**Kick-off: CNC sealant dispensing gantry table**

Window and door workshops still run the silicone between glass and sash by hand. It is slow, and the bead depends on who holds the gun. We will build them a CNC gantry table that does it, at 60 machines a year.

**The work**
- Sashes up to 2.4 x 1.2 m, 100 mm thick and 150 kg. One person slides them in from the end of the table, at a working height between 700 and 900 mm.
- The bead lies in the corner between glass and sash, so the nozzle must lean into the joint on all four sides.
- A full round of the largest sash takes 30 s at most, at up to 400 mm/s. The nozzle's path is straight within 0.5 mm.
- Glass height varies from sash to sash, and the machine must find it.

**The sealant**
- One-part silicone paste, at 150 bar at the dispensing valve.
- It comes in straight steel pails of 20 litres: bore 280 mm, height 350 mm, bottom seam 286 mm across and 7 mm high. The machine feeds from the pail as delivered.

**The site**
- Floor space 4.0 x 2.2 m, with the operator's console standing apart. Mass up to 700 kg.
- 220 V single phase, rated at 860 W. Workshop air at 6 bar.
- Indoors, with glass dust, sawdust and spilt silicone.
- Electrics to IEC 60204-1. An emergency stop must halt all motion and vent the air. The head must not drop when power fails.

**The works**
We have a machine builder's usual shop: turning, welding, sheet metal, milling up to 2 m long, printing, painting and assembly. Suppliers cover castings, forgings, mouldings, extrusions, gears, springs, circuit boards and catalogue parts.

## Design

**What moves, and what it weighs**

The sash puts 1,500 N on the table. While it is pushed in, two supports may carry all of it. I estimate the dispensing head at 30 kg, the pail feed at 50 kg, a full pail at 30 kg and the rest of the gantry at 90 kg. The long axis therefore moves about 200 kg.

**The sash stays still and the gantry moves**

A fixed bridge over a moving table needs twice the sash's length, 4.8 m, and the site gives 4.0 m. So the gantry travels.

An arm from one side would leave the other side open. With a 100 x 150 x 4 tube (I about 6.0 million mm4), 300 N of head at the end of 1,576 mm sags 300 x 1576³ / (3EI) = 0.3 mm. That uses most of the 0.5 mm allowed. The same tube on a column at each end sags a sixteenth of that, 0.02 mm, with the head at mid-span. I take two columns.

Their guides sit on the outer faces of the frame, which leaves the width between them to the sash. The beam's underside is at 885 mm and the roller tops are at 775 mm, so 110 mm is clear.

**Sliding in 150 kg by hand**

Eleven idle rollers, 50 mm across and 210 or 290 mm apart, carry the sash. Each is a 42 x 1.5 steel tube in a rubber sleeve. With half the sash at the middle of one roller, 750 N x 1,386 mm / 4 = 260 N m gives 139 N/mm² in the tube, where S235 yields at 235. Nine acetal stops locate the right edge. Their faces stand 5 mm beyond the nozzle's reach, and a ramp at each end guides the sash's corner.

**A straight path on a frame too long to mill**

The frame is welded from S235 hollow section, 3,400 mm long, and our mills stop at 2 m. Shimming each rail would mean work at 56 screws a side. Instead each rail is held straight in a jig while 2 mm of steel-filled epoxy is cast between it and its pad. The beam is 1,740 mm long and does fit the mill, so its pads are welded on with stock and milled afterwards.

The welded frame's width varies. The left column is dowelled to the beam, and the right one can shift 4 mm each way in its slots.

**Driving both columns together**

One motor with a cross shaft would have to pass through the frame, because the pinions sit at 597 mm, below the deck. Each column gets its own 200 W servo, and the controller gears the two together.

A 12-tooth, module 2 pinion straight on the motor gives 0.64 / 0.012 = 53 N a side, too little for 200 kg. An 18:90 belt raises the total to 533 N, about 500 N after losses. Rotors and pulleys add the inertia of about 27 kg, so that gives 500 / 227 = 2.2 m/s², or 0.18 s to reach 400 mm/s. At 500 mm/s the motor turns 1,990 rpm.

A quick stop from 500 mm/s at 1,500 N takes under 20 mm, with the same inertia counted, and the buffers stand at least 82 mm beyond the limit switches. Its tooth force puts 750 / cos 20° x 44 / 20 = 1,760 N on the bearing nearer the pinion, a 6201 with a static rating of 3,100 N. The belt's pull adds roughly 100 N.

**The head's other axes**

| Axis | Drive | Gives | Needs |
|---|---|---|---|
| Across | 200 W, 10:1 gearbox, 20-tooth pinion | 0.64 x 10 / 0.020 = 320 N, 290 after losses | 30 kg, and about 10 kg for rotor and gearbox, at 5 m/s²: 200 N |
| Vertical | 100 W, screw of 5 mm lead | 0.32 x 2π / 0.005 = 402 N, 360 after losses | about 15 kg: 150 N |
| Turning | 100 W, 16:80 belt | 0.32 x 5 = 1.6 N m, 1.5 after losses | seal friction, to be measured |

A ball screw can run back under load, so the vertical motor has a spring-applied brake.

**Keeping the bead on line at corners**

A nozzle bent by 30° leans into the joint and has to turn at each corner. If its tip were off the turning axis, every turn would drag the bead sideways. The valve therefore stands 12 mm off the axis: 15 x (1 - cos 30°) + 20 x sin 30° = 12. Sealant enters through a rotary union on top, because a pressure hose would resist being twisted through 370°.

An air cylinder lowers an acetal shoe onto the glass to find its height.

**Paste from the pail to the tip**

A pail on the floor beside the table would need at least 1.7 m of hose to reach the corners of the largest sash, and more for height. Carried behind the beam, the pail is within 960 mm of the head, at the price of 80 kg on the gantry.

Two 80 mm air cylinders press a follower into the pail with 4,500 N at 5 bar. They stand on the same shelf as the pail, so this force closes within the shelf and its ribs. Two hooks and two swing clamps hold the pail down when the follower lifts.

A raised ram held by trapped air may creep, and an emergency stop has to vent that air. So the hand valve vents both sides of the cylinders in its middle position, and a spring-applied lock on each rod holds the ram's 200 N. A shuttle valve opens the locks when either line has air, so they grip in the middle position and when the supply fails. They are 110 mm high, which puts the crossbar 573 mm above the shelf. After venting, the ram starts with empty cylinders, so throttles slow it. How far it sinks before the locks grip, and how far it jumps when they open, is to be tested.

A 30:1 pump on the follower stalls at 180 bar with 6 bar of air. On the 4 mm needle that is 226 N, and a spring of 300 N shuts against it. Air on the 32 mm piston gives 395 N at 5 bar, against 335 N of spring when open.

**How 60 a year shapes the pieces**

No die or mould pays at this volume. The frame is sawn tube, and brackets and covers are laser cut and bent. Covers with louvres are punched on the turret press. Head plates are milled 6061, where stiffness and light weight both count. The valve body and spindle are stainless 303. Pinions are hobbed C45.

Guides, racks, servos, pump, ram and probe cylinders and switchgear are bought.

**Leads and hoses**

One cable chain runs along the left side, another behind the beam, and the right motor's lead goes through the beam. A conduit arches to the head. The sealant hose has 1,700 mm of free length for its 960 mm span.

**Building and servicing it**

Weld, tap and paint the frame. Fit the switch cabinet, panels and roller bed, then cast the rail beds and mount the columns. The beam drops on next, followed by carriage, slide, gun, covers, chains and ram.

Either side cheek of the carriage cover comes off alone, and the hoses stay put. A nozzle change leaves the valve seat in place.

**Check against the brief**

- Sash size: met. The tip covers 2,650 x 1,330 mm, for a sash of 2,400 x 1,200 mm.
- Thickness: met, with 110 mm clear under the beam and 156 mm under the raised nozzle. The head must be up while a thick sash is pushed in.
- 150 kg: the rollers are strong enough by calculation. Their slim axles bend and tilt the bearings by about 1° at full load, where a 6201 allows about 0.17°. Self-aligning bearings must replace them; the 1201 has the same outside sizes. Bearing life is then to be tested, as is one-person loading.
- Working height: met, 775 mm, between 700 and 900 mm.
- Leaning nozzle: met on all four sides, with a 30° bend that turns through 370°.
- Round time: 7.2 m at 400 mm/s plus four quarter turns is about 20 s, so the motion meets it. Whether the pump keeps the bead full at that speed is to be tested.
- Straightness of 0.5 mm, and finding the glass: to be tested.
- 150 bar: the pump's stall pressure covers it. Pressure at the valve in full flow is to be tested.
- Pail: met, for the straight 20 litre type only. The follower lifts to 365 mm, above the 350 mm rim, and the cylinders leave 296 mm for the 286 mm seam.
- Floor space: open. The machine alone takes 3.53 x 1.92 m with the gantry parked; whether the fence below fits in too has to be worked out.
- Mass: estimated at 600 to 700 kg with a full pail but without the fence, to be weighed. The upper end leaves nothing for the fence.
- Power: motors and 24 V supply add up to 860 W by rating. The draw with losses is to be measured.
- Emergency stop: the relay vents the air supply and calls a quick stop at once, then cuts drive power after 0.2 s. The ram's cylinders vent too, even with their hand valve in the middle position, where a closed-centre valve would keep their air. IEC 60204-1 is missed at the main switch, as below; conformity of the rest is to be tested.
- Head drop: the brake has to hold 150 N x 0.005 m / 2π = 0.12 N m. How far the head sinks before it grips is to be tested.
- Dust and silicone: the guide blocks have wipers and the switch cabinet has a foam seal. The racks are open, so their wear is to be tested.

Weak spots still open:
- The pail shelf hangs on a beam wall only 4 mm thick, so its seam is spread over 560 mm. Its fatigue strength under the gantry's starts and stops has to be worked out before release.
- The needle opens with only 60 N to spare at 5 bar. Whether that covers the seals' friction is to be tested; if not, the piston must grow.
- The side stop stands 61 mm above the rollers within the nozzle's reach, so programs must avoid it, and the controller must be set to refuse any that don't.

Weak spots that must change:
- The narrow console tips at an estimated 50 N unless its feet are anchored, and it must stand 100 mm clear of the moving motor box. That gap can still crush someone, so the console must be bolted down outside the fence.
- The moving gantry has no fence. One must come with each machine, with interlocked gates for sash and pail that keep the axes still while open; its room within 4.0 x 2.2 m and its mass have to be worked out.
- The main switch sits at the far end, 333 mm above the floor, where the fence shuts it in. IEC 60204-1 wants it easy to reach and 0.6 to 1.9 m up, so it must move outside the fence to such a height.

The model that follows still lacks the fence, a main switch within reach and the self-aligning roller bearings, and shows the console loose beside the gantry. Please don't release it for production until those three are in and the pail shelf's fatigue strength is worked out. The console needs no new parts, only its place and its floor bolts at installation.

design.py (build123d, millimetres) builds the pieces and their assembly, and ends with product, the parts list, where each made piece names the folder of its shop programs. Its other words: bodies: what moves as one, the first standing still; joins: how the copies of a body hold; joints: a tree, each at 0 in the pose drawn; stops: copies that meet at the end of a range; couples: gears, screws, belts and cables; springs: their two ends; cables: drawn only; order: each copy with the way it comes from, and how far; show: about six seconds of the product at work; carries: the load of its use; yearly: how many are made in a year; spec: the ratings, loads, sizes and flows of such a product; drives: what moves each axis; tools: tool points with their payload; unit: two parts of one bought reducer or screw. Part 1 of 5:

FILE: design.py
"""CNC sealant dispensing gantry table: roller bed, two-column gantry, turning gun, pail ram and console."""

import math
from contextlib import contextmanager
from functools import cache

from build123d import *


UP, DOWN, RIGHT, LEFT, BACK, FRONT = (0, 0, 1), (0, 0, -1), (1, 0, 0), (-1, 0, 0), (0, 1, 0), (0, -1, 0)


def pm(half, middle=0):
    return middle - half, middle + half


def grid(xs, ys):
    return [(x, y) for x in xs for y in ys]


def polar(radius, angle):
    return radius * math.cos(math.radians(angle)), radius * math.sin(math.radians(angle))


def bolt_circle(d, angles=(45, 135, 225, 315)):
    return [polar(d / 2, angle) for angle in angles]


def at(z, points):
    return [(x, y, z) for x, y in points]


# Threads and screws
PITCH = {3: 0.5, 4: 0.7, 5: 0.8, 6: 1, 8: 1.25, 10: 1.5, 12: 1.75, 16: 2}
CLEAR = {3: 3.4, 4: 4.5, 5: 5.5, 6: 6.6, 8: 9, 10: 11, 20: 21}
CAP_HEAD = {3: 5.5, 4: 7, 5: 8.5, 6: 10, 8: 13, 10: 16}
RIVET_NUT = {4: (6, 4, 9), 5: (7, 6, 12), 6: (9, 7, 14)}  # for threads in tube and sheet: hole, plain length, length
BUTTON_HEAD = {4: 7.6, 5: 9.5, 6: 10.5}
PORT, PORT_PITCH = 13.16, 1.337  # G1/4, ISO 228
PORT_STUD, PORT_DEPTH, SMALL_PORT, SMALL_PITCH = 12, 13, 9.73, 0.907  # stud and port to ISO 1179; G1/8
WASHER = {5: (10, 5.3, 1), 10: (20, 10.5, 2)}  # ISO 7089
SKIN = 1.2  # sheet of all covers

# Frame
HALF, LENGTH, TOP = 750, 3400, 700
MIDDLE = LENGTH / 2
MEMBER = (80, 100, 4)  # tubes: width, height, wall
LEG, POST, END_TIE, CROSS = (80, 100, 3), (50, 100, 3), (50, 80, 3), (80, 40, 3)
INNER, UNDER = HALF - MEMBER[0], TOP - MEMBER[1]
MEMBER_X = HALF - MEMBER[0] / 2
LEG_LIFT, SIDE_TIE_Z, END_TIE_Z = 10, 160, 150
SILL, END_SILL = SIDE_TIE_Z + POST[1], END_TIE_Z + END_TIE[1]
BAY = 1000
BAY_Y = [MIDDLE + k * (BAY + POST[1]) for k in (-1, 0, 1)]
LEG_Y, STUB_Y = pm((LENGTH - LEG[1]) / 2, MIDDLE), 1980
FOOT, FOOT_SCREW_X, FOOT_GUSSET = (58, 100, 12), 32, (56, 72, 6)
PANEL_T, PANEL_GAP, PANEL_LIP, PANEL_SET_BACK = 1, 2, 15, 4
LUG, LUG_HOLE, PANEL_SCREW_Z = (30, 290, 5), 20, 125
ANGLE, END_PANEL_HALF, END_SCREW_X = (50, 58, 350, 3), 648, 634
DECK = (2 * INNER - 2, (LENGTH - 2 * MEMBER[0]) / 3)
DECK_Y = [MIDDLE + k * DECK[1] for k in (-1, 0, 1)]
DECK_SCREW_X, DECK_SCREW_IN = (-600, 0, 600), 25

# Roller bed: two close groups of rollers, one before them and one between
ROLLER_D, ROLLER_LENGTH, ROLLER_Z = 50, 1400, 750
FIRST_ROLLER, CLOSE_PITCH, WIDE_PITCH = 270, 210, 290
ROLLER_GAPS = [WIDE_PITCH] + 3 * [CLOSE_PITCH] + 2 * [WIDE_PITCH] + 4 * [CLOSE_PITCH]
ROLLER_Y = [FIRST_ROLLER + sum(ROLLER_GAPS[:k]) for k in range(len(ROLLER_GAPS) + 1)]
ROLLER_TUBE, AXLE_D, AXLE_LENGTH = (42, 1.5), 12, 1412
SLEEVE_WALL, CUP_RIM, CUP_SEAT, AXLE_SPACER, END_FLOAT = 3.95, 4, 12, 8, 0.4
BRACKET_T, BRACKET_WIDTH, BRACKET_FOOT = 3, 64, 34
BRACKET_HOLES = grid(pm(22), [22])
STOP_Y = [y + gap / 2 for k, (y, gap) in enumerate(zip(ROLLER_Y, ROLLER_GAPS + [WIDE_PITCH])) if k not in (5, 7)]
STOP_FACE, STOP, STOP_LIFT, STOP_T = 670, (50, 70, 15), 22, 6  # the stops stand between the rollers' ends, just beyond the nozzle's reach
STOP_X, STOP_LEAD = STOP_FACE + STOP[2], (5.5, 30)  # a ramp at each end guides the sash's corner: depth, angle
STOP_SCREWS, STOP_FOOT_SCREWS = grid([0], (42, 64)), grid(pm(12), [42])
STOP_BRACKET_HIGH = 73  # the probe's shoe clears it with the slide fully down
SIDE_STOP_X, STOP_BAR_Y, STOP_BAR, STOP_BAR_PITCH = -600, 700, (1300, 40, 8), 50
STOP_BAR_SCREW_X = (-625, 25, 625)

# Guides: rail width, rail height, block width, block length, block height, block holes along and across, screw
GUIDE_20 = (20, 17.5, 44, 77.5, 30, 36, 32, 5)  # HGR20 with HGH20CA
GUIDE_15 = (15, 15, 34, 61.4, 28, 26, 26, 4)  # HGR15 with HGH15CA
RAIL_PITCH = 60
RAIL_PAD, X_RACK_PAD, Y_RACK_PAD = (25, 8), (20, 8), (20, 15)
RAIL_BED = 2  # epoxy between each X rail and its pad, which is thinner by so much
X_RAIL, X_RAIL_Z, FRONT_RAIL, TOP_RAIL, Z_RAIL = 3380, 678, 1680, 1560, 400
MODULE, X_RACK, Y_RACK, BACKLASH, RACK_SIDE = 2, 476, 248, 0.12, 20  # racks by their teeth
X_PINION, Y_PINION = (12, 0.4), (20, 0)  # teeth, profile shift
X_PINION_R, Y_PINION_R, TOOTH_PITCH = MODULE * X_PINION[0] / 2, MODULE * Y_PINION[0] / 2, MODULE * math.pi
X_MESH = X_PINION_R + MODULE * X_PINION[1]  # from the pinion's axis to the rack's pitch line
RACK_SCREW_Y, RACK_SCREW_PITCH = 10, 240
X_RANGE, Y_RANGE, Z_RANGE, C_RANGE = (-2650, 0), (-1320, 10), (-90, 60), (-185, 185)
BUFFER_Z, BUFFER_BRACKET, BUFFER_SCREWS = 566, (56, 62, 78, 6), (29, 61)
BUFFER_AT, BUFFER_Y, X_BUFFER, Y_BUFFER = (0, 43), 95, 20, 10
# Limit switches are passed from the side, just beyond the range: 82 or more before the X buffers, 15 before the Y buffers
SENSOR, LONG_SENSOR, SENSOR_GAP, OVERRUN, X_LIMIT_Z, Y_LIMIT_Y, LEAD_HOLE = 40, 50, 1, 3, 646, 5, 9
LIMIT_OUT = RAIL_PAD[1] + GUIDE_20[4] - SENSOR_GAP

# Columns: x along the table, y up from the pinion, z outward from the plate's inner face
GANTRY_Y, PINION_Z = 3060, 597
COLUMN_X, COLUMN_T = HALF + RAIL_PAD[1] + GUIDE_20[4], 10
COLUMN_HALF, COLUMN_NECK, COLUMN_LOW, COLUMN_KNEE, COLUMN_HIGH = 210, 100, -77, 113, 268
X_BLOCKS = grid(pm(150), [X_RAIL_Z - PINION_Z])
CARTRIDGE, CARTRIDGE_HOLES = (64, 20), bolt_circle(52)  # its flange
CARTRIDGE_NOSE, CARTRIDGE_SHIFT = 40, 1  # the nose passes through the plate, with this play all round, and holds one bearing close to the pinion
CARTRIDGE_END, PINION_BEARING = COLUMN_T + CARTRIDGE[1], 10  # two 6201 by their width, one flush with each end
X_BELT = (5, 90, 18, 127, 15)  # HTD pitch, teeth of both pulleys, centre distance, width
MOTOR_POSTS, MOTOR_POST, MOTOR_PLATE = grid(pm(45), pm(32, X_BELT[3])), 50, (112, 92, 8)
COVER_POSTS, SKIRT_POSTS, STANDOFF = grid(pm(180), [30]) + grid(pm(105), [215]), grid(pm(180), [-45]), 70
COVER_LOW, SKIRT_HIGH, SKIRT_WAY = -4, -8, (130, COLUMN_LOW, 42)
MOTOR_BOX = (150, 33, 174, 92)  # width, bottom, shoulder, depth
TOW_SCREWS, DOWEL_SEAT = grid(pm(20), [-60]), 7.97
X_LIMITS = (GANTRY_Y + X_RANGE[0] - COLUMN_HALF - OVERRUN, GANTRY_Y + X_RANGE[1] + COLUMN_HALF + OVERRUN)
CAP_X, CAP_BOLTS, CAP_DOWEL, CAP_WAY = (-98, 82), grid((-63, 50), pm(75)), (-30, 75), (42, 0)
CAP_FLOAT = 8  # length of the slots that take up the welded frame's width

# Beam: from its middle on the floor
BEAM, BEAM_HALF, BEAM_CAP = (100, 150, 4), 867, 3
BEAM_Z = PINION_Z + COLUMN_HIGH + 2 * COLUMN_T
BEAM_TOP = BEAM_Z + BEAM[1]
FRONT_RAIL_Z, TOP_RAIL_Y, Y_PITCH_LINE = 922, -30, 38
Y_PINION_Y = Y_PITCH_LINE + Y_PINION_R
BEAM_WAY, WAY_D = (-30, 965), 40
Y_TRAY_X, Y_TRAY, Y_TRAY_SCREWS = 430, (800, 92, 45), grid((-350, 0, 350), [30])
RAM_VALVE_AT = (-480, 975)

# Cable chains
CHAIN_HIGH, LINK, TRAY_T = 30, 40, 2
X_CHAIN_X, X_CHAIN_WIDE, X_CHAIN_R, X_CHAIN_Z, X_CHAIN_RISE = -789, 66, 100, 255, 15
X_CHAIN_FIXED, X_CHAIN_BEND, X_CHAIN_END = 1760, 1365, GANTRY_Y + 30
X_TRAY_Y, X_TRAY, X_TRAY_SCREWS = 925, (1800, 76, 50), grid(range(-800, 801, 400), [-32])  # it carries the lower run over the whole stroke
Y_CHAIN_Y, Y_CHAIN_WIDE, Y_CHAIN_R, Y_CHAIN_FIXED, Y_CHAIN_BEND = 111, 58, 50, 70, 790
CHAIN_SCREWS, CHAIN_END_SCREWS, CHAIN_END_T = grid([-18], pm(12)), grid(pm(15), [14]), 5
TOW_Z = X_CHAIN_Z + 2 * X_CHAIN_R + CHAIN_HIGH + X_CHAIN_RISE + CHAIN_END_T + 0.5
PANEL_WAY, GROMMET = (1900, 300), (28, 50)

# Pail ram: from the middle of its shelf's top
RAM_Y, SHELF_Z, SHELF, SHELF_REAR = 315, 925, (490, 12), 150  # shelf
SHELF_RIB_X = (-130, 0, 130)
SHELF_ROOT, SHELF_WAIST = 560, (300, -190, -130)  # the shelf flares into a long seam on the beam's thin wall; waist: width, from, to
RAM_X, RAM_HIGH, RAM_CAP, RAM_STROKE = 195, 460, (94, 32), 350
RAM_HOLES = grid(pm(35), pm(35))  # SC80 cylinder
ROD_LOCK, LOCK_PORT = (84, 110), (12, 60)  # on each cylinder's head: side and height; x and height of its air port
CROSSBAR, CROSSBAR_Z = (440, 50, 20), 573  # just clear of the rod locks
PAIL_R, PAIL_SEAM = 140.5, (143, 7)  # straight steel pail of 20 litres, bore 280, 350 high: its wall, and its bottom seam's radius and height
PUSH_ROD_X, FOLLOWER_LIFT, FOLLOWER_T = 88, 15, 25  # the follower stops above the pail's floor, and lifts clear of its rim
PUSH_ROD = CROSSBAR_Z - FOLLOWER_LIFT - FOLLOWER_T
# The pail is pushed against two hooks, which centre it; they and two swing clamps hold its seam down all round
CLAMP_ANGLE, CLAMP_R, CLAMP_TOE, CLAMP, CLAMP_PAD = 26, 195, PAIL_R + 0.5, (40, 12), (40, PAIL_SEAM[1] + 1)
HOOK_ANGLE, HOOK, KNOB_STUD = -45, (180, 30, 12), 30  # hook: outer radius, height, thickness
PUMP_HOLES, VENT_AT, BLOW_OFF_AT = bolt_circle(130), (0, 100), polar(105, 135)
PUMP_OUTLET, PUMP_INLET = (0, -80, 95), (-32, -52, 190)  # both point up, inside the pail's wall
BLEED_ROD, BLEED_ROD_IN = (10, 350, 20, 45), 20  # rod, shank, bend radius, grip: the grip stays above the rim
HOSE_CLAMP_X, HOSE_CLAMP, HOSE_CLAMP_SCREWS, HOSE_SEATS = -35, (84, 22), pm(35), {11: 18, 8: -2, 6: -18}  # on the crossbar; x of each hose by its diameter

# Carriage: x along the beam, y up from the front rail, z forward from the plate's back
HEAD_X, HEAD_HALF, HEAD_TOP = 655, 95, 1440
CARRIAGE_Y, CARRIAGE_T, CARRIAGE_LOW = -(BEAM[0] / 2 + RAIL_PAD[1] + GUIDE_20[4]), 15, -24
SADDLE_Z, SADDLE_T, SADDLE_REAR = BEAM_TOP + RAIL_PAD[1] + GUIDE_20[4], 12, 140
SADDLE_TOP = SADDLE_Z + SADDLE_T
Y_BLOCK_X, Y_LIMITS = pm(55), (HEAD_X + Y_RANGE[0] - HEAD_HALF - OVERRUN, HEAD_X + Y_RANGE[1] + HEAD_HALF + OVERRUN)
SADDLE_SCREWS = grid((-86, -45, 45, 86), [SADDLE_Z + SADDLE_T / 2 - FRONT_RAIL_Z])
RIB_X, RIB, RIB_FRONT_SCREWS, RIB_FOOT_SCREWS = 87, (110, 150, 10), (40, 115), (24, 88)
GEARBOX_HOLES, GEARBOX_HIGH, SADDLE_WAY = bolt_circle(52), 85, (-55, Y_CHAIN_Y)  # PLE60
LIMIT_WAY = (0, -62)
NIP_GUARD, NIP_GUARD_AT, NIP_GUARD_SCREWS = (26, 35, 35), grid(pm(38), [60.5]), grid([0], pm(9))  # on each side of the Y pinion, 3 from the rack
Z_RAIL_X, Z_RAIL_MIDDLE, SCREW_OUT = 68, 221, 25  # the blocks are still on their rails when the nut meets either support of the screw
FLOATING_AT, FIXED_AT, Z_MOUNT_AT, MOUNT_T = 28, 313, 383, 10
FLOATING_HOLES, FIXED_HOLES = grid(pm(23), [FLOATING_AT + 10]), grid(pm(23), (FIXED_AT + 6, FIXED_AT + 19))  # BF12, BK12
Z_MOUNT_SCREWS = grid(pm(24), [Z_MOUNT_AT + MOUNT_T / 2])
BOARD, BOARD_AT, BOARD_HOLES = (100, 60, 1.6), 450, grid(pm(45), pm(25))
BOARD_SOCKETS = {"PLC": (27, -18), "Z up": (5, -18), "Z down": (-10, -18), "C home": (30, 18), "gun": (10, 18), "edge": (-20, 18)}
REAR_COVER_SCREW_Z, REAR_COVER_SCREW_Y, HOOD_SCREW_X = (1110, 1400), 110, pm(86)
REAR_ROOF_Y, REAR_EAVES, CONDUIT_X, HOSE_WAY, Z_MOTOR_WAY = 55, 1340, -68, (45, -40), (-68, 482)
LOUVRE, LOUVRE_PITCH, HOSE_GROMMET = (64, 14, 6), 28, 30
SERVO_200 = (60, 95, 50, 70, 5, 14, 30)  # frame, length, spigot, bolt circle, screw, shaft, shaft length
SERVO_100 = (40, 90, 30, 46, 4, 8, 25)
SERVO_FLANGE, BRAKE_LENGTH = 6, 35

# Z slide: x along the beam, y up from its plate's lower edge, z forward from the plate's back
SLIDE_Z, SLIDE_HIGH, SLIDE_T, RISER = 1060, 372, 12, (34, 170, 20)
SLIDE_Y = CARRIAGE_Y - CARRIAGE_T - GUIDE_15[4] - RISER[2]
Z_BLOCK_MIDDLE, Z_BLOCK_HALF = 90, 55
Z_BLOCKS = grid(pm(Z_RAIL_X), pm(Z_BLOCK_HALF, Z_BLOCK_MIDDLE))
NUT_AT, NUT_BLOCK, NUT_HOLES = 30, 32, bolt_circle(38, (0, 45, 135, 180, 225, 315))  # SFU1605
NUT_SCREWS = grid(pm(23), [NUT_AT + NUT_BLOCK / 2])
Z_LIMITS = grid([-24], [SLIDE_Z + NUT_AT - FRONT_RAIL_Z + z for z in (Z_RANGE[0] - OVERRUN, NUT_BLOCK + Z_RANGE[1] + OVERRUN)])  # in the carriage plate; the nut block passes them

# C axis: from the underside of the spindle's flange
C_OUT, C_Z = 80, 1168
C_Y = SLIDE_Y - SLIDE_T - C_OUT
HOUSING_Z, HOUSING_HALF, HOUSING_HIGH, SEAT_Z, RETAINER_T = 22, 38, 40, 26, 4
HOUSING_TOP, HOUSING_BORE = HOUSING_Z + HOUSING_HIGH, 46.99  # bearings 6005
HOUSING_SCREWS, RETAINER_HOLES, C_HOME = grid(pm(25), (10, 30)), bolt_circle(58), (0, 66)
C_BELT, C_PULLEY_Z, C_MOUNT_Z = (3, 80, 16, 65, 9), 73, 88
C_MOUNT_SCREW_X = pm(12, C_BELT[3])
ROOF_Z, ROOF_T, COVER_FRONT, FRONT_COVER_Z = SLIDE_Z + SLIDE_HIGH - C_Z, 10, -67, 12
FRONT_COVER_SCREW_Z, ROOF_SCREW_X = (45, 240), (-70, 0, 70)
SWIVEL_SCREWS, REGULATOR_AT, CONDUIT_AT, LEAD_AT, AIR_AT = grid(pm(22), [0]), (0, 52), (-55, 50), (55, -45), (45, 55)
GUARD_SCREWS, GUARD_WAY = grid(pm(28), [-28]), (-64, -25)
SWIVEL_MOUNT, ROTOR_OUT = 10, 27  # the rotary union stands on two rubber mounts, which only stay it against turning

# Gun: from the underside of the spindle's flange
FLANGE_HOLES, GUN_HALF, GUN_TOP_T = bolt_circle(42), 30, 12
GUN_WAY, GUN_WAY_D, SPIGOT = (-40, -16), 20, GUN_TOP_T + 0.5  # the lines are gripped in a bush that stands under the guard's at C = 0
GUN_PLATE_X, GUN_PLATE_T, SHELF_DROP = 24, 10, 208
GUN_SCREWS = grid([GUN_PLATE_X + GUN_PLATE_T / 2], pm(20))
NOZZLE = (6, 1, 12, 15, 30, 20)  # tube, wall, shank, bend radius, angle, tip
VALVE_X = -(NOZZLE[3] - polar(NOZZLE[3], NOZZLE[4])[0] + polar(NOZZLE[5], NOZZLE[4])[1])  # puts the tip on the C axis
NOZZLE_DROP = NOZZLE[2] + polar(NOZZLE[3], NOZZLE[4])[1] + polar(NOZZLE[5], NOZZLE[4])[0]
VALVE_HALF, VALVE_HIGH, INLET_Z, VALVE_SCREWS = 20, 56, 24, grid([0], pm(15.5))
SEAL_RING, CAP_VENT = (20, 16.2, 1.5), (0, 7)  # DIN 7603 A 16
VALVE_CHAMBER, SEAL_POCKET, PACKING, ROD_SEAL = (8, 30), (8, 23), 5, 3  # diameter and depth; heights of the two needle seals
CYLINDER_BORE, CYLINDER_FLOOR, WEEP = 32, 12, (3, 4.5)  # the weep hole between the two seals: diameter, height
BARREL, SEAT_DEPTH, CYLINDER_HIGH, AIR_PORT_Z = 52, 37, 80, 16
SEAT, RING_SPIGOT = (6, 4, 0.4), (16, 1)  # seat: diameter, height, cone; the spigot that centres the copper ring: diameter, height
PISTON_Z, PISTON_T, SPRING, NEEDLE_LIFT = 76, 10, (3.2, 26, 7, 65, 42), 3  # spring: wire, outside, coils, free, fitted
NEEDLE_TIP, NEEDLE_TOP, ADJUSTER = -SEAT_DEPTH - SEAT[2] - 0.7, PISTON_Z + PISTON_T + 3, 60
SOLENOID_AT, SOLENOID_SCREWS = grid(pm(12), [-80]), [(-5, -14), (5, 0)]
PROBE_AT, PROBE_Z, HOLDER_T, HOLDER_SCREW_Y, PROBE_RANGE = (45, -40), -160, 20, (-22, -4), (-10, 65)
PROBE_OUT, PROBE_ARM, SHOE, SHOE_SCREW = 125, (36, 12, 8), (28, 16, 18), (-9.5, 0)  # the shoe's sole is centred on the rod
EYE_SCREWS = grid([-39], pm(7))

# Switch cabinet in the base, shut by the far end panel: x across, y up from its back plate's middle, z toward the far end
SWITCH_Y, SWITCH_PLATE, SWITCH_LIP, SWITCH_SCREW_X = 3078, (700, TOP - CROSS[1] - SILL + 10, 2), 40, pm(300)
SWITCH_TIE_Y = SWITCH_Y - 25
SWITCH_Z, DOOR_SEAL, DOOR_SQUEEZE = TOP - CROSS[1] - SWITCH_PLATE[1] / 2, (8, 5), 1.5
CABINET_Y, CABINET_DEEP = (-200, 136), LENGTH - PANEL_SET_BACK - PANEL_T - DOOR_SEAL[1] + DOOR_SQUEEZE - SWITCH_Y - SWITCH_PLATE[2]
ENTRY_AT, ENTRY, ENTRY_HOLES = (SWITCH_PLATE[0] / 2, -60, 210), 66, grid(range(-24, 25, 16), range(-24, 25, 16))
ENTRY_CABLES = (7, 7, 7, 7, 6, 3, 7, 3, 3, 4, 3, 3, 3, 4)
DRIVE_AT, DRIVE_SCREWS = grid(range(-60, 240, 60), [35]), grid([0], pm(78))
DIN_Y, DIN_LENGTH, DIN_SCREW_X = -122, 640, (-310, -20, 310)
EARTH_AT, EARTH_LUG, LOCK_WASHER = (290, -175), (18, 0.8), (10, 5.3, 0.6)
FRAME_EARTH = (330, -(SWITCH_PLATE[1] + END_TIE[1]) / 2)
GLAND_AT = grid((215, 100), [-183])
MAIN_SWITCH_X, SWITCH_SHAFT = -275, (6, 265, 12)  # square, length, depth in the switch
HANDLE_HOLE = (-MAIN_SWITCH_X, SWITCH_Z + DIN_Y - (END_SILL + UNDER) / 2)
PANEL_EARTH, COLUMN_EARTH, BEAM_EARTH, CARRIAGE_EARTH, SLIDE_EARTH = (-200, 0), (30, 225), (-90, 1005), (45, 360), (-40, 330)

# The air filter hangs outside, on the far end member
FILTER_X, FILTER_SCREWS, FILTER_PORTS = -705, grid(pm(28), [0]), grid(pm(28), [13])

# Console: x from its middle, y back from its front wall, z up from the plinth
CONSOLE_AT, CONSOLE, CONSOLE_T = (1145, 3050, 90), 300, 1.5  # it stands free; for work it is set 100 or more clear of the motor box
DESK = [(150, 955), (-50, 895), (-50, 855), (0, 825), (0, 0)]
FASCIA_TILT, FASCIA, NAPE, HOOD_DEPTH, HOOD_R = 65, 237, 55, 50, 250
CONSOLE_IN = CONSOLE / 2 - CONSOLE_T
SCREEN_AT, SCREEN, SCREEN_SCREWS = (-24, 135), (204, 145), grid(pm(95), pm(65))
BUTTON_AT, STOP_BUTTON_AT = grid([112], (190, 152, 118)) + grid((-95, -35), [30]), (112, 68)
PLINTH, PLINTH_SCREWS = (340, 60, 2), grid(pm(115), pm(115))
CONSOLE_BASE, CONSOLE_FEET, ANCHOR_OUT = (330, 20), grid(pm(148), pm(148)), 40  # it stands on its base's weight, and for work its feet are anchored
DOOR_HIGH, DOOR_SCREWS = 1142, grid(pm(137), (60, 570, 1080))
BOW, BOW_AT = (120, 16, 42), (100, 880)  # handle on the right side: between its screws, bar, stand-out


# Features that the pieces share. Each works on the part that is being built.

def block(x, y, z, mode=Mode.ADD):
    with Locations((min(x), min(y), min(z))):
        Box(*(abs(b - a) for a, b in (x, y, z)), align=Align.MIN, mode=mode)


def rectangle(x, y):
    """Corners, clockwise from the lower left."""
    return [(x[0], y[0]), (x[0], y[1]), (x[1], y[1]), (x[1], y[0])]


def plate(outline, t, corner=0, plane=Plane.XY, mode=Mode.ADD):
    with BuildSketch(plane) as sketch:
        Polygon(*outline, align=None)
        if corner:
            fillet(sketch.vertices(), corner)
    extrude(sketch.sketch, t, dir=plane.z_dir, mode=mode)


def turned(profile, points=((0, 0, 0),), way=UP, mode=Mode.ADD):
    """A profile of (radius, length) revolved about an axis that runs from each point along way."""
    with BuildSketch(Plane.XZ) as sketch:
        Polygon(*profile, align=None)
    body = revolve(sketch.sketch, Axis.Z, mode=Mode.PRIVATE)
    with Locations(*(Plane(point, z_dir=way).location for point in points)):
        add(body, mode=mode)


def bosses(d, points, length, way=UP, mode=Mode.ADD):
    turned(rectangle((0, d / 2), (0, length)), points, way, mode)


def holes(d, points, depth, way=UP):
    bosses(d, points, depth, way, Mode.SUBTRACT)


def rivet_holes(m, points, depth, way=UP):
    holes(RIVET_NUT[m][0], points, depth, way)


def tapped(m, points, depth, way=UP):
    """Blind threads, drilled three pitches deeper."""
    core, end = (m - PITCH[m]) / 2, depth + 3 * PITCH[m]
    turned([(0, 0), (m / 2, 0), (m / 2, depth), (core, depth), (core, end), (0, end + 0.6 * core)], points, way, Mode.SUBTRACT)


def counterbored(m, points, depth, sink, way=UP):
    holes(CLEAR[m], points, depth, way)
    holes(CAP_HEAD[m] + 1, points, sink, way)


def slots(d, play, points, t, angle=0, plane=Plane.XY):
    with BuildSketch(plane) as sketch:
        with Locations(*points):
            SlotCenterToCenter(play, d, rotation=angle)
    extrude(sketch.sketch, t, mode=Mode.SUBTRACT)


def hexagon(flats, z, mode=Mode.ADD):
    plate([polar(flats / math.sqrt(3), 60 * k) for k in range(6)], z[1] - z[0], plane=Plane.XY.offset(z[0]), mode=mode)


def box_tube(section, length, plane):
    """Hollow section to EN 10219, half of its length to each side of the plane."""
    w, h, wall = section
    with BuildSketch(plane) as sketch:
        RectangleRounded(w, h, 2 * wall)
        RectangleRounded(w - 2 * wall, h - 2 * wall, wall, mode=Mode.SUBTRACT)
    extrude(sketch.sketch, length / 2, both=True)


def sleeve(outside, bore, length, edge=0):
    """The profile of a ring, with its outer edges broken."""
    r, b = outside / 2, bore / 2
    rim = [(r - edge, 0), (r, edge), (r, length - edge), (r - edge, length)] if edge else [(r, 0), (r, length)]
    return [(b, 0), *rim, (b, length)]


def fold(a, b, t, reach, angle=90, sheet=Plane.XY, flare=(0, 0)):
    """A flange on the edge from a to b of a sheet that lies to its right, with an inside radius of t. Gives the flange's plane."""
    start, end = sheet.from_local_coords(a), sheet.from_local_coords(b)
    width = (end - start).length
    edge = Plane(start, x_dir=end - start, z_dir=sheet.z_dir)
    hinge = Axis(start + edge.z_dir * (2 * t if angle > 0 else -t), edge.x_dir * math.copysign(1, angle))
    section = Face(Wire.make_polygon([start, end, end + edge.z_dir * t, start + edge.z_dir * t]))
    add(Solid.revolve(section, abs(angle), hinge))
    swing = Axis((0, 0, 0), hinge.direction)
    flange = Plane(hinge.position + (start - hinge.position).rotate(swing, abs(angle)), x_dir=edge.x_dir, z_dir=edge.z_dir.rotate(swing, abs(angle)))
    plate([(0, 0), (width, 0), (width + flare[1], reach), (-flare[0], reach)], t, plane=flange)
    return flange


def pan(outline, t, depths, angle=90):
    """A sheet with a square flange on each edge that has a depth. The outline runs clockwise; all sizes are outside sizes."""
    corners, lines, base = [Vector(p) for p in outline], [], []
    for a, b, depth in zip(corners, corners[1:] + corners[:1], depths):
        way = (b - a).normalized()
        lines.append((a + Vector(way.Y, -way.X) * (2 * t if depth else 0), way))
    for (p, u), (q, v) in zip(lines[-1:] + lines, lines):
        base.append(p + u * ((q - p).cross(v).Z / u.cross(v).Z))
    plate(base, t)
    for a, b, depth in zip(base, base[1:] + base[:1], depths):
        if depth:
            fold(a, b, t, depth - 2 * t, angle)


def strip(profile, half, t):
    """A strip across x, bent along a profile of (y, z) and lying to its left."""
    legs = [Vector(b) - Vector(a) for a, b in zip(profile, profile[1:])]
    angles = [math.degrees(math.atan2(u.cross(v).Z, u.dot(v))) for u, v in zip(legs, legs[1:])]
    setbacks = [0, *((2 * t if a > 0 else t) * math.tan(math.radians(abs(a) / 2)) for a in angles), 0]
    flats = [leg.length - before - after for leg, before, after in zip(legs, setbacks, setbacks[1:])]
    sheet = Plane((0, *profile[0]), x_dir=RIGHT, z_dir=(0, -legs[0].Y, legs[0].X))
    plate(rectangle(pm(half), (0, flats[0])), t, plane=sheet)
    for angle, last, reach in zip(angles, flats, flats[1:]):
        flange = fold((-half, last), (half, last), t, reach, angle, sheet)
        sheet = Plane(flange.origin + flange.x_dir * half, x_dir=flange.x_dir, z_dir=flange.z_dir)


def louvres(points, outside):
    """Louvres that open downward, on the outer face of a cover."""
    l, w, h = LOUVRE
    with BuildPart() as hood:
        plate([(-w / 2, 0), (w / 2, 0), (-w / 2, h)], l, plane=Plane.YZ.offset(-l / 2))
        plate([(-l / 2, 0), (l / 2, 0), (l / 2 - h, h), (h - l / 2, h)], w, plane=Plane.XZ.offset(-w / 2), mode=Mode.INTERSECT)
    for z, mode in ((0, Mode.ADD), (-SKIN, Mode.SUBTRACT)):
        with Locations(*(outside.location * Pos(x, y, z) for x, y in points)):
            add(hood.part, mode=mode)


def pinion_tip(pinion):
    return MODULE * (pinion[0] / 2 + pinion[1] + 1)


def pinion_teeth(pinion, z):
    """Cuts the involute gaps of a pinion, 20 degrees, with a tooth on +x."""
    (teeth, shift), pressure = pinion, math.radians(20)
    pitch_r = MODULE * teeth / 2
    base, root, tip = pitch_r * math.cos(pressure), pinion_tip(pinion) - 2.25 * MODULE, pinion_tip(pinion) + 0.2

    def flank(radius, side):
        roll = math.acos(min(base / radius, 1))
        half = (TOOTH_PITCH / 2 + BACKLASH - 2 * shift * MODULE * math.tan(pressure)) / (2 * pitch_r) + math.tan(roll) - roll - math.tan(pressure) + pressure
        return polar(radius, side * math.degrees(half))

    with BuildSketch() as gap:
        with BuildLine():
            for side in (-1, 1):
                Spline(*(flank(base + (tip - base) * k / 5, side) for k in range(6)))
            FilletPolyline(flank(base, -1), flank(root, -1), flank(root, 1), flank(base, 1), radius=0.35 * MODULE)
            Polyline(flank(tip, -1), (tip + 1, 0), flank(tip, 1))
        make_face()
    cutter = extrude(gap.sketch, z[1] - z[0], dir=UP, mode=Mode.PRIVATE)
    with Locations((0, 0, z[0])), PolarLocations(0, teeth, 180 / teeth):
        add(cutter, mode=Mode.SUBTRACT)


def pulley_radius(pitch, teeth):
    return pitch * teeth / (2 * math.pi) - {5: 0.57, 3: 0.38}[pitch]  # HTD, ISO 13050


def pulley_rim(pitch, teeth, z, flange):
    radius = pulley_radius(pitch, teeth)
    bosses(2 * radius, [(0, 0, z[0])], z[1] - z[0])
    holes(0.6 * pitch, at(z[0], [polar(radius - 0.12 * pitch, 360 * (k + 0.5) / teeth) for k in range(teeth)]), z[1] - z[0])
    if flange:
        bosses(2 * (radius + flange), [(0, 0, z[0]), (0, 0, z[1] - 1)], 1)


def rail_holes(length, pitch=RAIL_PITCH):
    count = int((length - 30) // pitch)
    return [((k - count / 2) * pitch, 0) for k in range(count + 1)]


def rack_holes(count):
    return around([(0, RACK_SCREW_Y)], rail_holes(count * TOOTH_PITCH, RACK_SCREW_PITCH))


def rail_section(guide, play=0):
    half, high = guide[0] / 2 + play, guide[1] + play
    side = [(half, 0), (half, 0.25 * guide[1]), (half - 2.5, 0.4 * guide[1]), (half - 2.5, 0.55 * guide[1]), (half, 0.7 * guide[1]), (half, high - 1), (half - 1, high)]
    return side + [(-y, z) for y, z in reversed(side)]


def block_holes(guide, centres=((0, 0),)):
    return [p for x, y in centres for p in grid(pm(guide[5] / 2, x), pm(guide[6] / 2, y))]


def around(centres, pattern):
    return [(x + u, y + v) for x, y in centres for u, v in pattern]


def servo_seat(servo, t):
    holes(servo[2] + 0.1, [(0, 0, 0)], t)
    holes(servo[4], at(0, bolt_circle(servo[3])), t)
    lead_in(servo[2] + 0.1, t)


def lead_in(d, z, size=0.5):
    """A chamfer at the upper mouth of a bore on the z axis."""
    turned([(0, z - size), (d / 2, z - size), (d / 2 + size, z), (0, z)], mode=Mode.SUBTRACT)


# Frame

def mitres(length, along):
    """Cuts both ends of a top member at 45 degrees; along turns the cut from y to x."""
    half, end = MEMBER[0] / 2, length / 2
    outline = [(half, -end), (half, end), (-half, end - 2 * half), (-half, 2 * half - end)]
    plate(outline, MEMBER[1], plane=Plane((0, 0, -MEMBER[1] / 2), x_dir=along, z_dir=UP), mode=Mode.INTERSECT)


def side_member(threads, limits):
    with BuildPart() as part:
        box_tube(MEMBER, LENGTH, Plane.XZ)
        mitres(LENGTH, RIGHT)
        rivet_holes(6, at(MEMBER[1] / 2, threads), MEMBER[2], DOWN)
        for y in limits:
            for side, d in ((1, 8), (-1, LEAD_HOLE)):
                holes(d, [(side * MEMBER[0] / 2, y, X_LIMIT_Z - TOP + MEMBER[1] / 2)], MEMBER[2], (-side, 0, 0))
    return part.part


def bracket_threads(side):
    return [(AXLE_LENGTH / 2 + out - MEMBER_X, side * (y + along - MIDDLE)) for y in ROLLER_Y for along, out in BRACKET_HOLES]


def stop_threads():
    return [(STOP_X + out - MEMBER_X, y + along - MIDDLE) for y in STOP_Y for along, out in STOP_FOOT_SCREWS]


@cache
def make_left_member():
    return side_member(bracket_threads(-1), [MIDDLE - y for y in X_LIMITS])


@cache
def make_right_member():
    return side_member(bracket_threads(1) + stop_threads(), [X_LIMITS[1] - MIDDLE])


@cache
def make_end_member():
    with BuildPart() as part:
        box_tube(MEMBER, 2 * HALF, Plane.YZ)
        mitres(2 * HALF, BACK)
        holes(7, [(0, 0, -MEMBER[1] / 2)], MEMBER[2])  # vent
    return part.part


@cache
def make_far_end_member():
    with BuildPart() as part:
        add(make_end_member())
        rivet_holes(4, [(FILTER_X + x, MEMBER[0] / 2, z) for x, z in FILTER_SCREWS], MEMBER[2], FRONT)
    return part.part


@cache
def make_leg():
    with BuildPart() as part:
        box_tube(LEG, UNDER - LEG_LIFT, Plane.XY.offset((UNDER + LEG_LIFT) / 2))
        rivet_holes(6, [(LEG[0] / 2, BUFFER_Y - LEG_Y[0] - y, BUFFER_Z) for y in BUFFER_SCREWS], LEG[2], LEFT)
        rivet_holes(5, [(-LEG[0] / 2, 0, z) for z in pm(PANEL_SCREW_Z - 30, (END_SILL + UNDER) / 2)], LEG[2], RIGHT)
    return part.part


def upright(length):
    with BuildPart() as part:
        box_tube(POST, length, Plane.XY.offset(length / 2))
        holes(7, [(-POST[0] / 2, 0, length / 2)], POST[2], RIGHT)  # vent
    return part.part


@cache
def make_post():
    return upright(UNDER - SILL)


@cache
def make_stub_leg():
    return upright(SIDE_TIE_Z - LEG_LIFT)


def side_tie(threads):
    with BuildPart() as part:
        box_tube(POST, LENGTH - 2 * LEG[1], Plane.XZ)
        holes(7, [(0, 0, -POST[1] / 2)], POST[2])  # vent
        for y, z in threads:
            rivet_holes(5, [(POST[0] / 2, y, z)], POST[2], LEFT)
    return part.part


@cache
def make_left_tie():
    return side_tie([(MIDDLE - X_TRAY_Y + y, X_CHAIN_Z + z - SIDE_TIE_Z - POST[1] / 2) for y, z in X_TRAY_SCREWS])


@cache
def make_right_tie():
    return side_tie([])


def cross_tube(section, length, above=(), below=()):
    with BuildPart() as part:
        box_tube(section, length, Plane.YZ)
        holes(7, [(100, 0, -section[1] / 2)], section[2])  # vent
        if above:
            rivet_holes(5, at(section[1] / 2, above), section[2], DOWN)
        if below:
            rivet_holes(5, at(-section[1] / 2, below), section[2])
    return part.part


@cache
def make_end_tie():
    return cross_tube(END_TIE, 2 * INNER)


@cache
def make_cross_tie():
    with BuildPart() as part:
        add(cross_tube(END_TIE, 2 * (HALF - POST[0]), above=grid(SWITCH_SCREW_X, [0])))
        rivet_holes(5, [(-FRAME_EARTH[0], END_TIE[0] / 2, 0)], END_TIE[2], FRONT)
    return part.part


@cache
def make_deck_bearer():
    return cross_tube(CROSS, 2 * INNER, above=grid(DECK_SCREW_X, pm(DECK_SCREW_IN)))


@cache
def make_cross_member():
    return cross_tube(CROSS, 2 * INNER, above=grid(STOP_BAR_SCREW_X, [0]), below=grid(SWITCH_SCREW_X, [0]))


@cache
def make_foot_plate():
    with BuildPart() as part:
        plate(rectangle((0, FOOT[0]), pm(FOOT[1] / 2)), FOOT[2], 2)
        holes(12, [(FOOT_SCREW_X, 0, 0)], FOOT[2])
    return part.part


def gusset(wide, high, t, land=6):
    with BuildPart() as part:
        plate([(0, 0), (wide, 0), (wide, land), (land, high), (0, high)], t)
    return part.part


@cache
def make_foot_gusset():
    return gusset(*FOOT_GUSSET)


def pad(section, length, pitch=RAIL_PITCH):
    with BuildPart() as part:
        block(pm(length / 2), pm(section[0] / 2), (0, section[1]))
        holes(5, at(0, rail_holes(length, pitch)), section[1])
    return part.part


@cache
def make_x_rail_pad():
    return pad((RAIL_PAD[0], RAIL_PAD[1] - RAIL_BED), X_RAIL)


@cache
def make_x_rack_pad():
    return pad(X_RACK_PAD, round(X_RACK * TOOTH_PITCH), RACK_SCREW_PITCH)


@cache
def make_panel_lug():
    with BuildPart() as part:
        block((0, LUG[0]), pm(LUG[1] / 2), (0, LUG[2]))
        holes(5, at(0, grid([LUG_HOLE], pm(PANEL_SCREW_Z))), LUG[2])
    return part.part


def panel(half, high, screw_x):
    with BuildPart() as part:
        pan(rectangle(pm(half), pm(high / 2 - PANEL_GAP)), PANEL_T, (0, PANEL_LIP, 0, PANEL_LIP))
        holes(CLEAR[5], at(0, grid(pm(screw_x), pm(PANEL_SCREW_Z))), PANEL_T)
    return part.part


@cache
def make_side_panel():
    return panel(BAY / 2 - PANEL_GAP, UNDER - SILL, BAY / 2 - LUG_HOLE)


def panel_way():
    return PANEL_WAY[0] - MIDDLE, PANEL_WAY[1] - (SILL + UNDER) / 2


@cache
def make_cable_panel():
    with BuildPart() as part:
        add(make_side_panel())
        slots(*GROMMET, [panel_way()], PANEL_T)
    return part.part


@cache
def make_end_panel():
    return panel(END_PANEL_HALF, UNDER - END_SILL, END_SCREW_X)


@cache
def make_switch_panel():
    with BuildPart() as part:
        add(make_end_panel())
        holes(22.3, at(0, [HANDLE_HOLE]), PANEL_T)  # IEC 60947-5-1, size 22
        holes(CLEAR[5], at(0, [PANEL_EARTH]), PANEL_T)
    return part.part


@cache
def make_panel_angle():
    face, leg, length, t = ANGLE
    with BuildPart() as part:
        pan(rectangle((0, face), pm(length / 2)), t, (leg, 0, 0, 0))
        rivet_holes(5, at(0, grid([INNER - END_SCREW_X], pm(PANEL_SCREW_Z))), t)
        holes(CLEAR[5], [(0, y, LEG_Y[0] - PANEL_SET_BACK - PANEL_T) for y in pm(PANEL_SCREW_Z - 30)], t, RIGHT)
    return part.part


@cache
def make_deck_sheet():
    with BuildPart() as part:
        plate(rectangle(pm(DECK[0] / 2), pm(DECK[1] / 2 - 0.5)), SKIN, 2)
        holes(CLEAR[5], at(0, grid(DECK_SCREW_X, pm(DECK[1] / 2 - DECK_SCREW_IN))), SKIN)
    return part.part


@cache
def make_front_deck_sheet():
    with BuildPart() as part:
        add(make_deck_sheet())
        holes(CLEAR[6], at(0, grid(STOP_BAR_SCREW_X, [STOP_BAR_Y - DECK_Y[0]])), SKIN)
    return part.part


@cache
def make_switch_plate():
    wide, high, t = SWITCH_PLATE
    with BuildPart() as part:
        pan(rectangle(pm(wide / 2), pm(high / 2)), t, (0, SWITCH_LIP, 0, SWITCH_LIP), -90)
        holes(CLEAR[5], [(x, -high / 2, SWITCH_TIE_Y - SWITCH_Y) for x in SWITCH_SCREW_X], high, BACK)
        rivet_holes(4, at(0, around(DRIVE_AT, DRIVE_SCREWS) + grid(DIN_SCREW_X, [DIN_Y])), t)
        holes(5, at(0, [EARTH_AT]), t)
        holes(16.2, at(0, GLAND_AT), t)
    return part.part


@cache
def make_cabinet_trough():
    """Floor and both side walls: x across, y from the back plate, z up."""
    half, wall = SWITCH_PLATE[0] / 2, CABINET_Y[1] - CABINET_Y[0] - SKIN
    with BuildPart() as part:
        pan(rectangle(pm(half), (0, CABINET_DEEP)), SKIN, (wall, 0, wall, 0))
        plate(rectangle(pm(ENTRY / 2, ENTRY_AT[2]), pm(ENTRY / 2, ENTRY_AT[1] - CABINET_Y[0])), SKIN, 4, Plane.YZ.offset(-half), Mode.SUBTRACT)
    return part.part


@cache
def make_cabinet_roof():
    with BuildPart() as part:
        plate(rectangle(pm(SWITCH_PLATE[0] / 2), (0, CABINET_DEEP)), SKIN)
    return part.part


@cache
def make_buffer_bracket():
    wide, high, foot, t = BUFFER_BRACKET
    with BuildPart() as part:
        pan(rectangle(pm(wide / 2), (0, high)), t, (0, 0, 0, foot))
        fillet(part.edges().filter_by(Axis.Z).group_by(Axis.Y)[-1], 8)
        holes(6, at(0, [BUFFER_AT]), t)
        holes(CLEAR[6], [(0, 0, z) for z in BUFFER_SCREWS], t, BACK)
    return part.part


def chain_tray(size, screws, threads, angle):
    length, wide, leg = size
    with BuildPart() as part:
        pan(rectangle(pm(length / 2), (0, wide)), TRAY_T, (0, 0, 0, leg), angle)
        holes(CLEAR[5], [(x, 0, z + TRAY_T) for x, z in screws], TRAY_T, BACK)
        rivet_holes(4, at(0, threads), TRAY_T)
    return part.part


@cache
def make_x_chain_tray():
    return chain_tray(X_TRAY, X_TRAY_SCREWS, [(X_CHAIN_FIXED - X_TRAY_Y - x, -X_CHAIN_X - HALF + y) for x, y in CHAIN_SCREWS], -90)


@cache
def make_y_chain_tray():
    return chain_tray(Y_TRAY, Y_TRAY_SCREWS, around([(Y_CHAIN_FIXED - Y_TRAY_X, Y_CHAIN_Y - BEAM[0] / 2)], CHAIN_SCREWS), 90)


# Roller bed

def lathe_piece(profile):
    with BuildPart() as part:
        turned(profile)
    return part.part


@cache
def make_roller_tube():
    return lathe_piece(sleeve(ROLLER_TUBE[0], ROLLER_TUBE[0] - 2 * ROLLER_TUBE[1], ROLLER_LENGTH - 2 * CUP_RIM))


@cache
def make_roller_sleeve():
    return lathe_piece(sleeve(ROLLER_D, ROLLER_D - 2 * SLEEVE_WALL, ROLLER_LENGTH - 2 * CUP_RIM))


BEARING_CUP = [(16.5, 0), (24, 0), (25, 1), (25, CUP_RIM), (19.35, CUP_RIM), (19.35, 19), (18.5, 20), (13, 20), (13, CUP_SEAT), (15.99, CUP_SEAT), (15.99, 0.5)]


@cache
def make_bearing_cup():
    return lathe_piece(BEARING_CUP)


SPACER = sleeve(16, AXLE_D + 0.2, AXLE_SPACER - END_FLOAT, 0.3)


@cache
def make_axle_spacer():
    return lathe_piece(SPACER)


def tapped_bar(d, length, m, depth):
    with BuildPart() as part:
        bosses(d, [(0, 0, 0)], length)
        tapped(m, [(0, 0, 0)], depth)
        tapped(m, [(0, 0, length)], depth, DOWN)
    return part.part


@cache
def make_roller_axle():
    return tapped_bar(AXLE_D, AXLE_LENGTH, 6, 12)  # bright bar h9: the inner rings slide on


@cache
def make_roller_bracket():
    t, half, axle = BRACKET_T, BRACKET_WIDTH / 2, ROLLER_Z - TOP
    with BuildPart() as part:
        with BuildSketch() as sketch:
            Polygon((-half, 2 * t), (half, 2 * t), (half, 18), (14, axle + 18), (-14, axle + 18), (-half, 18), align=None)
            fillet(sketch.vertices().group_by(Axis.Y)[-1], 18)
        extrude(amount=t)
        fold((half, 2 * t), (-half, 2 * t), t, BRACKET_FOOT - 2 * t)
        holes(CLEAR[6], [(0, axle, 0)], t)
        holes(CLEAR[6], [(x, 0, z) for x, z in BRACKET_HOLES], t, BACK)
    return part.part


@cache
def make_stop_bracket():
    with BuildPart() as part:
        pan(rectangle(pm(22), (0, STOP_BRACKET_HIGH)), STOP_T, (0, 0, 0, 64))
        holes(CLEAR[5], at(0, STOP_SCREWS), STOP_T)
        slots(CLEAR[6], 16, STOP_FOOT_SCREWS, -STOP_T, 90, Plane.XZ)
    return part.part


def stop_section():
    (half, thick), (drop, angle) = (STOP[0] / 2, STOP[2]), STOP_LEAD
    ramp = drop / math.tan(math.radians(angle))
    return [(-half, 0), (-half, thick - drop), (ramp - half, thick), (half - ramp, thick), (half, thick - drop), (half, 0)]


@cache
def make_work_stop():
    with BuildPart() as part:
        plate(stop_section(), -STOP[1], plane=Plane.XZ.offset(-STOP_LIFT))
        holes(5, at(0, STOP_SCREWS), STOP[2])
    return part.part


@cache
def make_stop_bar():
    length, wide, t = STOP_BAR
    with BuildPart() as part:
        block(pm(length / 2), pm(wide / 2), (0, t))
        holes(6, at(0, grid(range(SIDE_STOP_X + STOP_BAR_PITCH, -SIDE_STOP_X, STOP_BAR_PITCH), [0])), t)
        holes(CLEAR[5], at(0, grid(STOP_BAR_SCREW_X, [0])), t)
    return part.part


@cache
def make_side_stop():
    t = STOP_T
    with BuildPart() as part:
        plate([(-35, 2 * t), (35, 2 * t), (35, 72), (190, 72), (190, 127), (-35, 127)], t)
        fillet(part.edges().filter_by(Axis.Z).filter_by_position(Axis.Y, 20, 130), 4)
        fold((35, 2 * t), (-35, 2 * t), t, 134)
        slots(CLEAR[6], 2 * STOP_BAR_PITCH, [(0, 1.5 * STOP_BAR_PITCH)], -t, 90, Plane.XZ)
    return part.part


# Columns

def column_outline(low):
    side = [(COLUMN_NECK, COLUMN_HIGH), (COLUMN_HALF, COLUMN_KNEE), (COLUMN_HALF, low)]
    return [(-x, y) for x, y in reversed(side)] + side


@cache
def make_column_plate():
    with BuildPart() as part:
        plate(column_outline(COLUMN_LOW), COLUMN_T)
        holes(CARTRIDGE_NOSE + 2 * CARTRIDGE_SHIFT, [(0, 0, 0)], COLUMN_T)
        holes(CLEAR[5], at(0, block_holes(GUIDE_20, X_BLOCKS)), COLUMN_T)
        holes(5, at(0, CARTRIDGE_HOLES + [COLUMN_EARTH]), COLUMN_T)
        holes(6, at(0, MOTOR_POSTS + TOW_SCREWS), COLUMN_T)
        holes(4, at(0, COVER_POSTS + SKIRT_POSTS), COLUMN_T)
    return part.part


def joint_plate(dowel_hole, way):
    plate(rectangle(CAP_X, pm(COLUMN_NECK)), COLUMN_T, 4)
    holes(dowel_hole, at(0, [CAP_DOWEL]), COLUMN_T)
    holes(way, at(0, [CAP_WAY]), COLUMN_T)  # cable way


@cache
def make_column_cap():
    with BuildPart() as part:
        joint_plate(DOWEL_SEAT, WAY_D + CAP_FLOAT + 6)
        slots(CLEAR[10], CAP_FLOAT, CAP_BOLTS, COLUMN_T)
    return part.part


@cache
def make_beam_foot():
    with BuildPart() as part:
        joint_plate(8, WAY_D)
        holes(10, at(0, CAP_BOLTS), COLUMN_T)
    return part.part


@cache
def make_column_rib():
    return gusset(85, 85, COLUMN_T, 8)


PINION_FACE = pm(RACK_SIDE / 2, -19)
PINION_BLANK = [*around([(0, PINION_FACE[0])], sleeve(2 * pinion_tip(X_PINION), 0, RACK_SIDE, 0.5)[:-1]), (8, PINION_FACE[1]), (8, 0), (6.005, 0), (6.005, 58), (5.5, 58.5), (0, 58.5)]
PINION_KEY = (4, 18, 45, 3.5)  # DIN 6885: width, length, middle, floor from the axis


def keyway(key):
    wide, length, middle, floor = key
    slots(wide, length - wide, [(0, middle)], wide, 90, Plane.YZ.offset(floor))


@cache
def make_pinion_shaft():
    with BuildPart() as part:
        turned(PINION_BLANK)
        pinion_teeth(X_PINION, PINION_FACE)
        keyway(PINION_KEY)
        tapped(4, [(0, 0, PINION_BLANK[-1][1])], 10, DOWN)
    return part.part

CARTRIDGE_SEAT = [(16.5, 0), (15.995, 0.5), (15.995, PINION_BEARING), (13, PINION_BEARING)]  # one at each end; the shoulder between them holds the shaft both ways
CARTRIDGE_PROFILE = [(CARTRIDGE_NOSE / 2 - 0.5, 0), (CARTRIDGE_NOSE / 2, 0.5), (CARTRIDGE_NOSE / 2, COLUMN_T), *around([(0, COLUMN_T)], sleeve(CARTRIDGE[0], 0, CARTRIDGE[1], 0.5)[1:-1]),
                     *[(r, CARTRIDGE_END - z) for r, z in CARTRIDGE_SEAT], *reversed(CARTRIDGE_SEAT)]


@cache
def make_bearing_cartridge():
    with BuildPart() as part:
        turned(CARTRIDGE_PROFILE)
        holes(CLEAR[6], at(COLUMN_T, CARTRIDGE_HOLES), CARTRIDGE[1])  # wide holes: the cartridge is shifted to set the mesh
    return part.part


PINION_SPACER = sleeve(17, 12.1, CARTRIDGE_END - 2 * PINION_BEARING, 0.3)


@cache
def make_pinion_spacer():
    return lathe_piece(PINION_SPACER)


END_WASHER = sleeve(20, CLEAR[4], 3, 0.3)


@cache
def make_end_washer():
    return lathe_piece(END_WASHER)


MOTOR_POST_PROFILE = sleeve(14, CLEAR[6], MOTOR_POST, 0.3)


@cache
def make_motor_post():
    return lathe_piece(MOTOR_POST_PROFILE)


@cache
def make_x_motor_plate():
    wide, high, t = MOTOR_PLATE
    with BuildPart() as part:
        plate(rectangle(pm(wide / 2), pm(high / 2)), t, 8)
        servo_seat(SERVO_200, t)
        slots(CLEAR[6], 6, [(x, y - X_BELT[3]) for x, y in MOTOR_POSTS], t, 90)
    return part.part


@cache
def make_column_cover():
    deep = STANDOFF + 1
    with BuildPart() as part:
        pan(column_outline(COVER_LOW)[:2] + grid(pm(COLUMN_NECK + 2), [COLUMN_HIGH - 3]) + column_outline(COVER_LOW)[4:], SKIN, (deep, deep, 0, deep, deep, 0))
        plate(rectangle(pm(60), (80, 225)), SKIN, 8, mode=Mode.SUBTRACT)
        holes(CLEAR[4], at(0, COVER_POSTS), SKIN)
    return part.part


@cache
def make_column_skirt():
    deep = STANDOFF + 1
    with BuildPart() as part:
        pan(rectangle(pm(COLUMN_HALF), (COLUMN_LOW, SKIRT_HIGH)), SKIN, (deep, 0, deep, deep))
        holes(CLEAR[4], at(0, SKIRT_POSTS), SKIN)
        holes(WAY_D, [SKIRT_WAY], SKIN, BACK)  # cable way
    return part.part


@cache
def make_motor_box():
    wide, low, shoulder, deep = MOTOR_BOX
    a, b, c, d = rectangle(pm(wide / 2 - 2 * SKIN), (low + 2 * SKIN, shoulder))
    wall = deep - 2 * SKIN
    with BuildPart() as part:
        plate([a, b, c, d], SKIN)
        fold(a, b, SKIN, wall, flare=(0, wall))
        fold(b, c, SKIN, wall * math.sqrt(2), 45)
        fold(c, d, SKIN, wall, flare=(wall, 0))
        fold(d, a, SKIN, wall)
    return part.part


@cache
def make_tow_bracket():
    low = TOW_Z - PINION_Z
    with BuildPart() as part:
        pan(rectangle(pm(32), (low, -48)), BRACKET_T, (0, 0, 0, 36))
        holes(CLEAR[6], at(0, TOW_SCREWS), BRACKET_T)
        holes(CLEAR[4], [(x, low, y - X_CHAIN_X - COLUMN_X + BRACKET_T) for x, y in CHAIN_END_SCREWS], BRACKET_T, BACK)
    return part.part


# Beam and ram

@cache
def make_beam():
    deep, high, wall = BEAM
    rear = [(Y_TRAY_X + x, y_tray_top() + z) for x, z in Y_TRAY_SCREWS] + around([RAM_VALVE_AT], grid(pm(75), [0])) + [BEAM_EARTH]
    with BuildPart() as part:
        box_tube(BEAM, 2 * BEAM_HALF, Plane((0, 0, high / 2), x_dir=BACK, z_dir=RIGHT))
        holes(WAY_D, at(0, grid(pm(COLUMN_X + CAP_WAY[0]), [0])), wall)  # cable ways
        holes(WAY_D, [(BEAM_WAY[0], deep / 2, BEAM_WAY[1] - BEAM_Z)], wall, FRONT)
        rivet_holes(5, [(x, deep / 2, z - BEAM_Z) for x, z in rear], wall, FRONT)
        holes(8, at(high, grid(Y_LIMITS, [Y_LIMIT_Y])), wall, DOWN)
        rivet_holes(6, [(side * (COLUMN_X + x), 0, high) for side in (-1, 1) for x in BUFFER_SCREWS], wall, DOWN)
    return part.part


def y_tray_top():
    return SADDLE_Z - CHAIN_END_T - 0.5 - CHAIN_HIGH - 2 * Y_CHAIN_R


@cache
def make_beam_cap():
    with BuildPart() as part:
        plate(rectangle(pm(BEAM[0] / 2), (0, BEAM[1])), BEAM_CAP, 2 * BEAM[2])
    return part.part


@cache
def make_front_rail_pad():
    return pad(RAIL_PAD, FRONT_RAIL)


@cache
def make_top_rail_pad():
    return pad(RAIL_PAD, TOP_RAIL)


@cache
def make_y_rack_pad():
    return pad(Y_RACK_PAD, round(Y_RACK * TOOTH_PITCH), RACK_SCREW_PITCH)


@cache
def make_ram_shelf():
    half, front = SHELF[0] / 2, BEAM[0] / 2 - RAM_Y
    side = [*grid([SHELF_ROOT / 2], (front, front + SHELF[1])), *grid([SHELF_WAIST[0] / 2], SHELF_WAIST[1:]), (half, -60), (half, 60), (140, SHELF_REAR)]
    with BuildPart() as part:
        plate(side + [(-x, y) for x, y in reversed(side)], SHELF[1], 4)
        holes(CLEAR[10], at(0, around(grid(pm(RAM_X), [0]), RAM_HOLES)), SHELF[1])
        holes(8, at(0, bolt_circle(2 * CLAMP_R, (CLAMP_ANGLE, 180 - CLAMP_ANGLE))), SHELF[1])
    return part.part


@cache
def make_shelf_rib():
    return gusset(380, SHELF_Z - SHELF[1] - BEAM_Z, SHELF[1], 12)


@cache
def make_clamp_pad():
    length, t = CLAMP_PAD
    with BuildPart() as part:
        block(pm(length / 2), pm(CLAMP[0] / 2), (0, t))
        holes(CLEAR[8], [(0, 0, 0)], t)
    return part.part


@cache
def make_pail_clamp():
    wide, t = CLAMP
    with BuildPart() as part:
        plate(rectangle((CLAMP_TOE - CLAMP_R, CLAMP_PAD[0] / 2), pm(wide / 2)), t, 4)
        slots(CLEAR[8], 10, [(0, 0)], t)
    return part.part


@cache
def make_pail_hook():
    """x from the pail's axis, y up."""
    (back, high, t), heel, gap = HOOK, PAIL_SEAM[0] + 0.3, CLAMP_PAD[1]
    with BuildPart() as part:
        plate([(heel, 0), (heel, gap), (CLAMP_TOE, gap), (CLAMP_TOE, high - 8), (heel + 2, high), (heel + 12, high), (back, gap), (back, 0)], t)
    return part.part


@cache
def make_crossbar():
    length, wide, t = CROSSBAR
    with BuildPart() as part:
        block(pm(length / 2), pm(wide / 2), (0, t))
        holes(CLEAR[20], at(0, grid(pm(RAM_X), [0])), t)
        holes(CLEAR[10], at(0, grid(pm(PUSH_ROD_X), [0])), t)
        tapped(5, [(HOSE_CLAMP_X + x, -wide / 2, t / 2) for x in HOSE_CLAMP_SCREWS], 10, BACK)
    return part.part


@cache
def make_push_rod():
    return tapped_bar(20, PUSH_ROD, 10, 18)


FOLLOWER = [(20, 0), (134, 0), (137, 3), (137, 6), (129.5, 6), (129.5, 19), (137, 19), (137, FOLLOWER_T - 1), (136, FOLLOWER_T), (20, FOLLOWER_T)]  # for a pail of 280 bore


@cache
def make_follower():
    with BuildPart() as part:
        turned(FOLLOWER)
        tapped(10, at(FOLLOWER_T, grid(pm(PUSH_ROD_X), [0])), 15, DOWN)
        tapped(8, at(FOLLOWER_T, PUMP_HOLES), 15, DOWN)
        holes(10, at(0, [VENT_AT]), FOLLOWER_T)
        holes(SMALL_PORT, at(0, [BLOW_OFF_AT]), FOLLOWER_T)
    return part.part
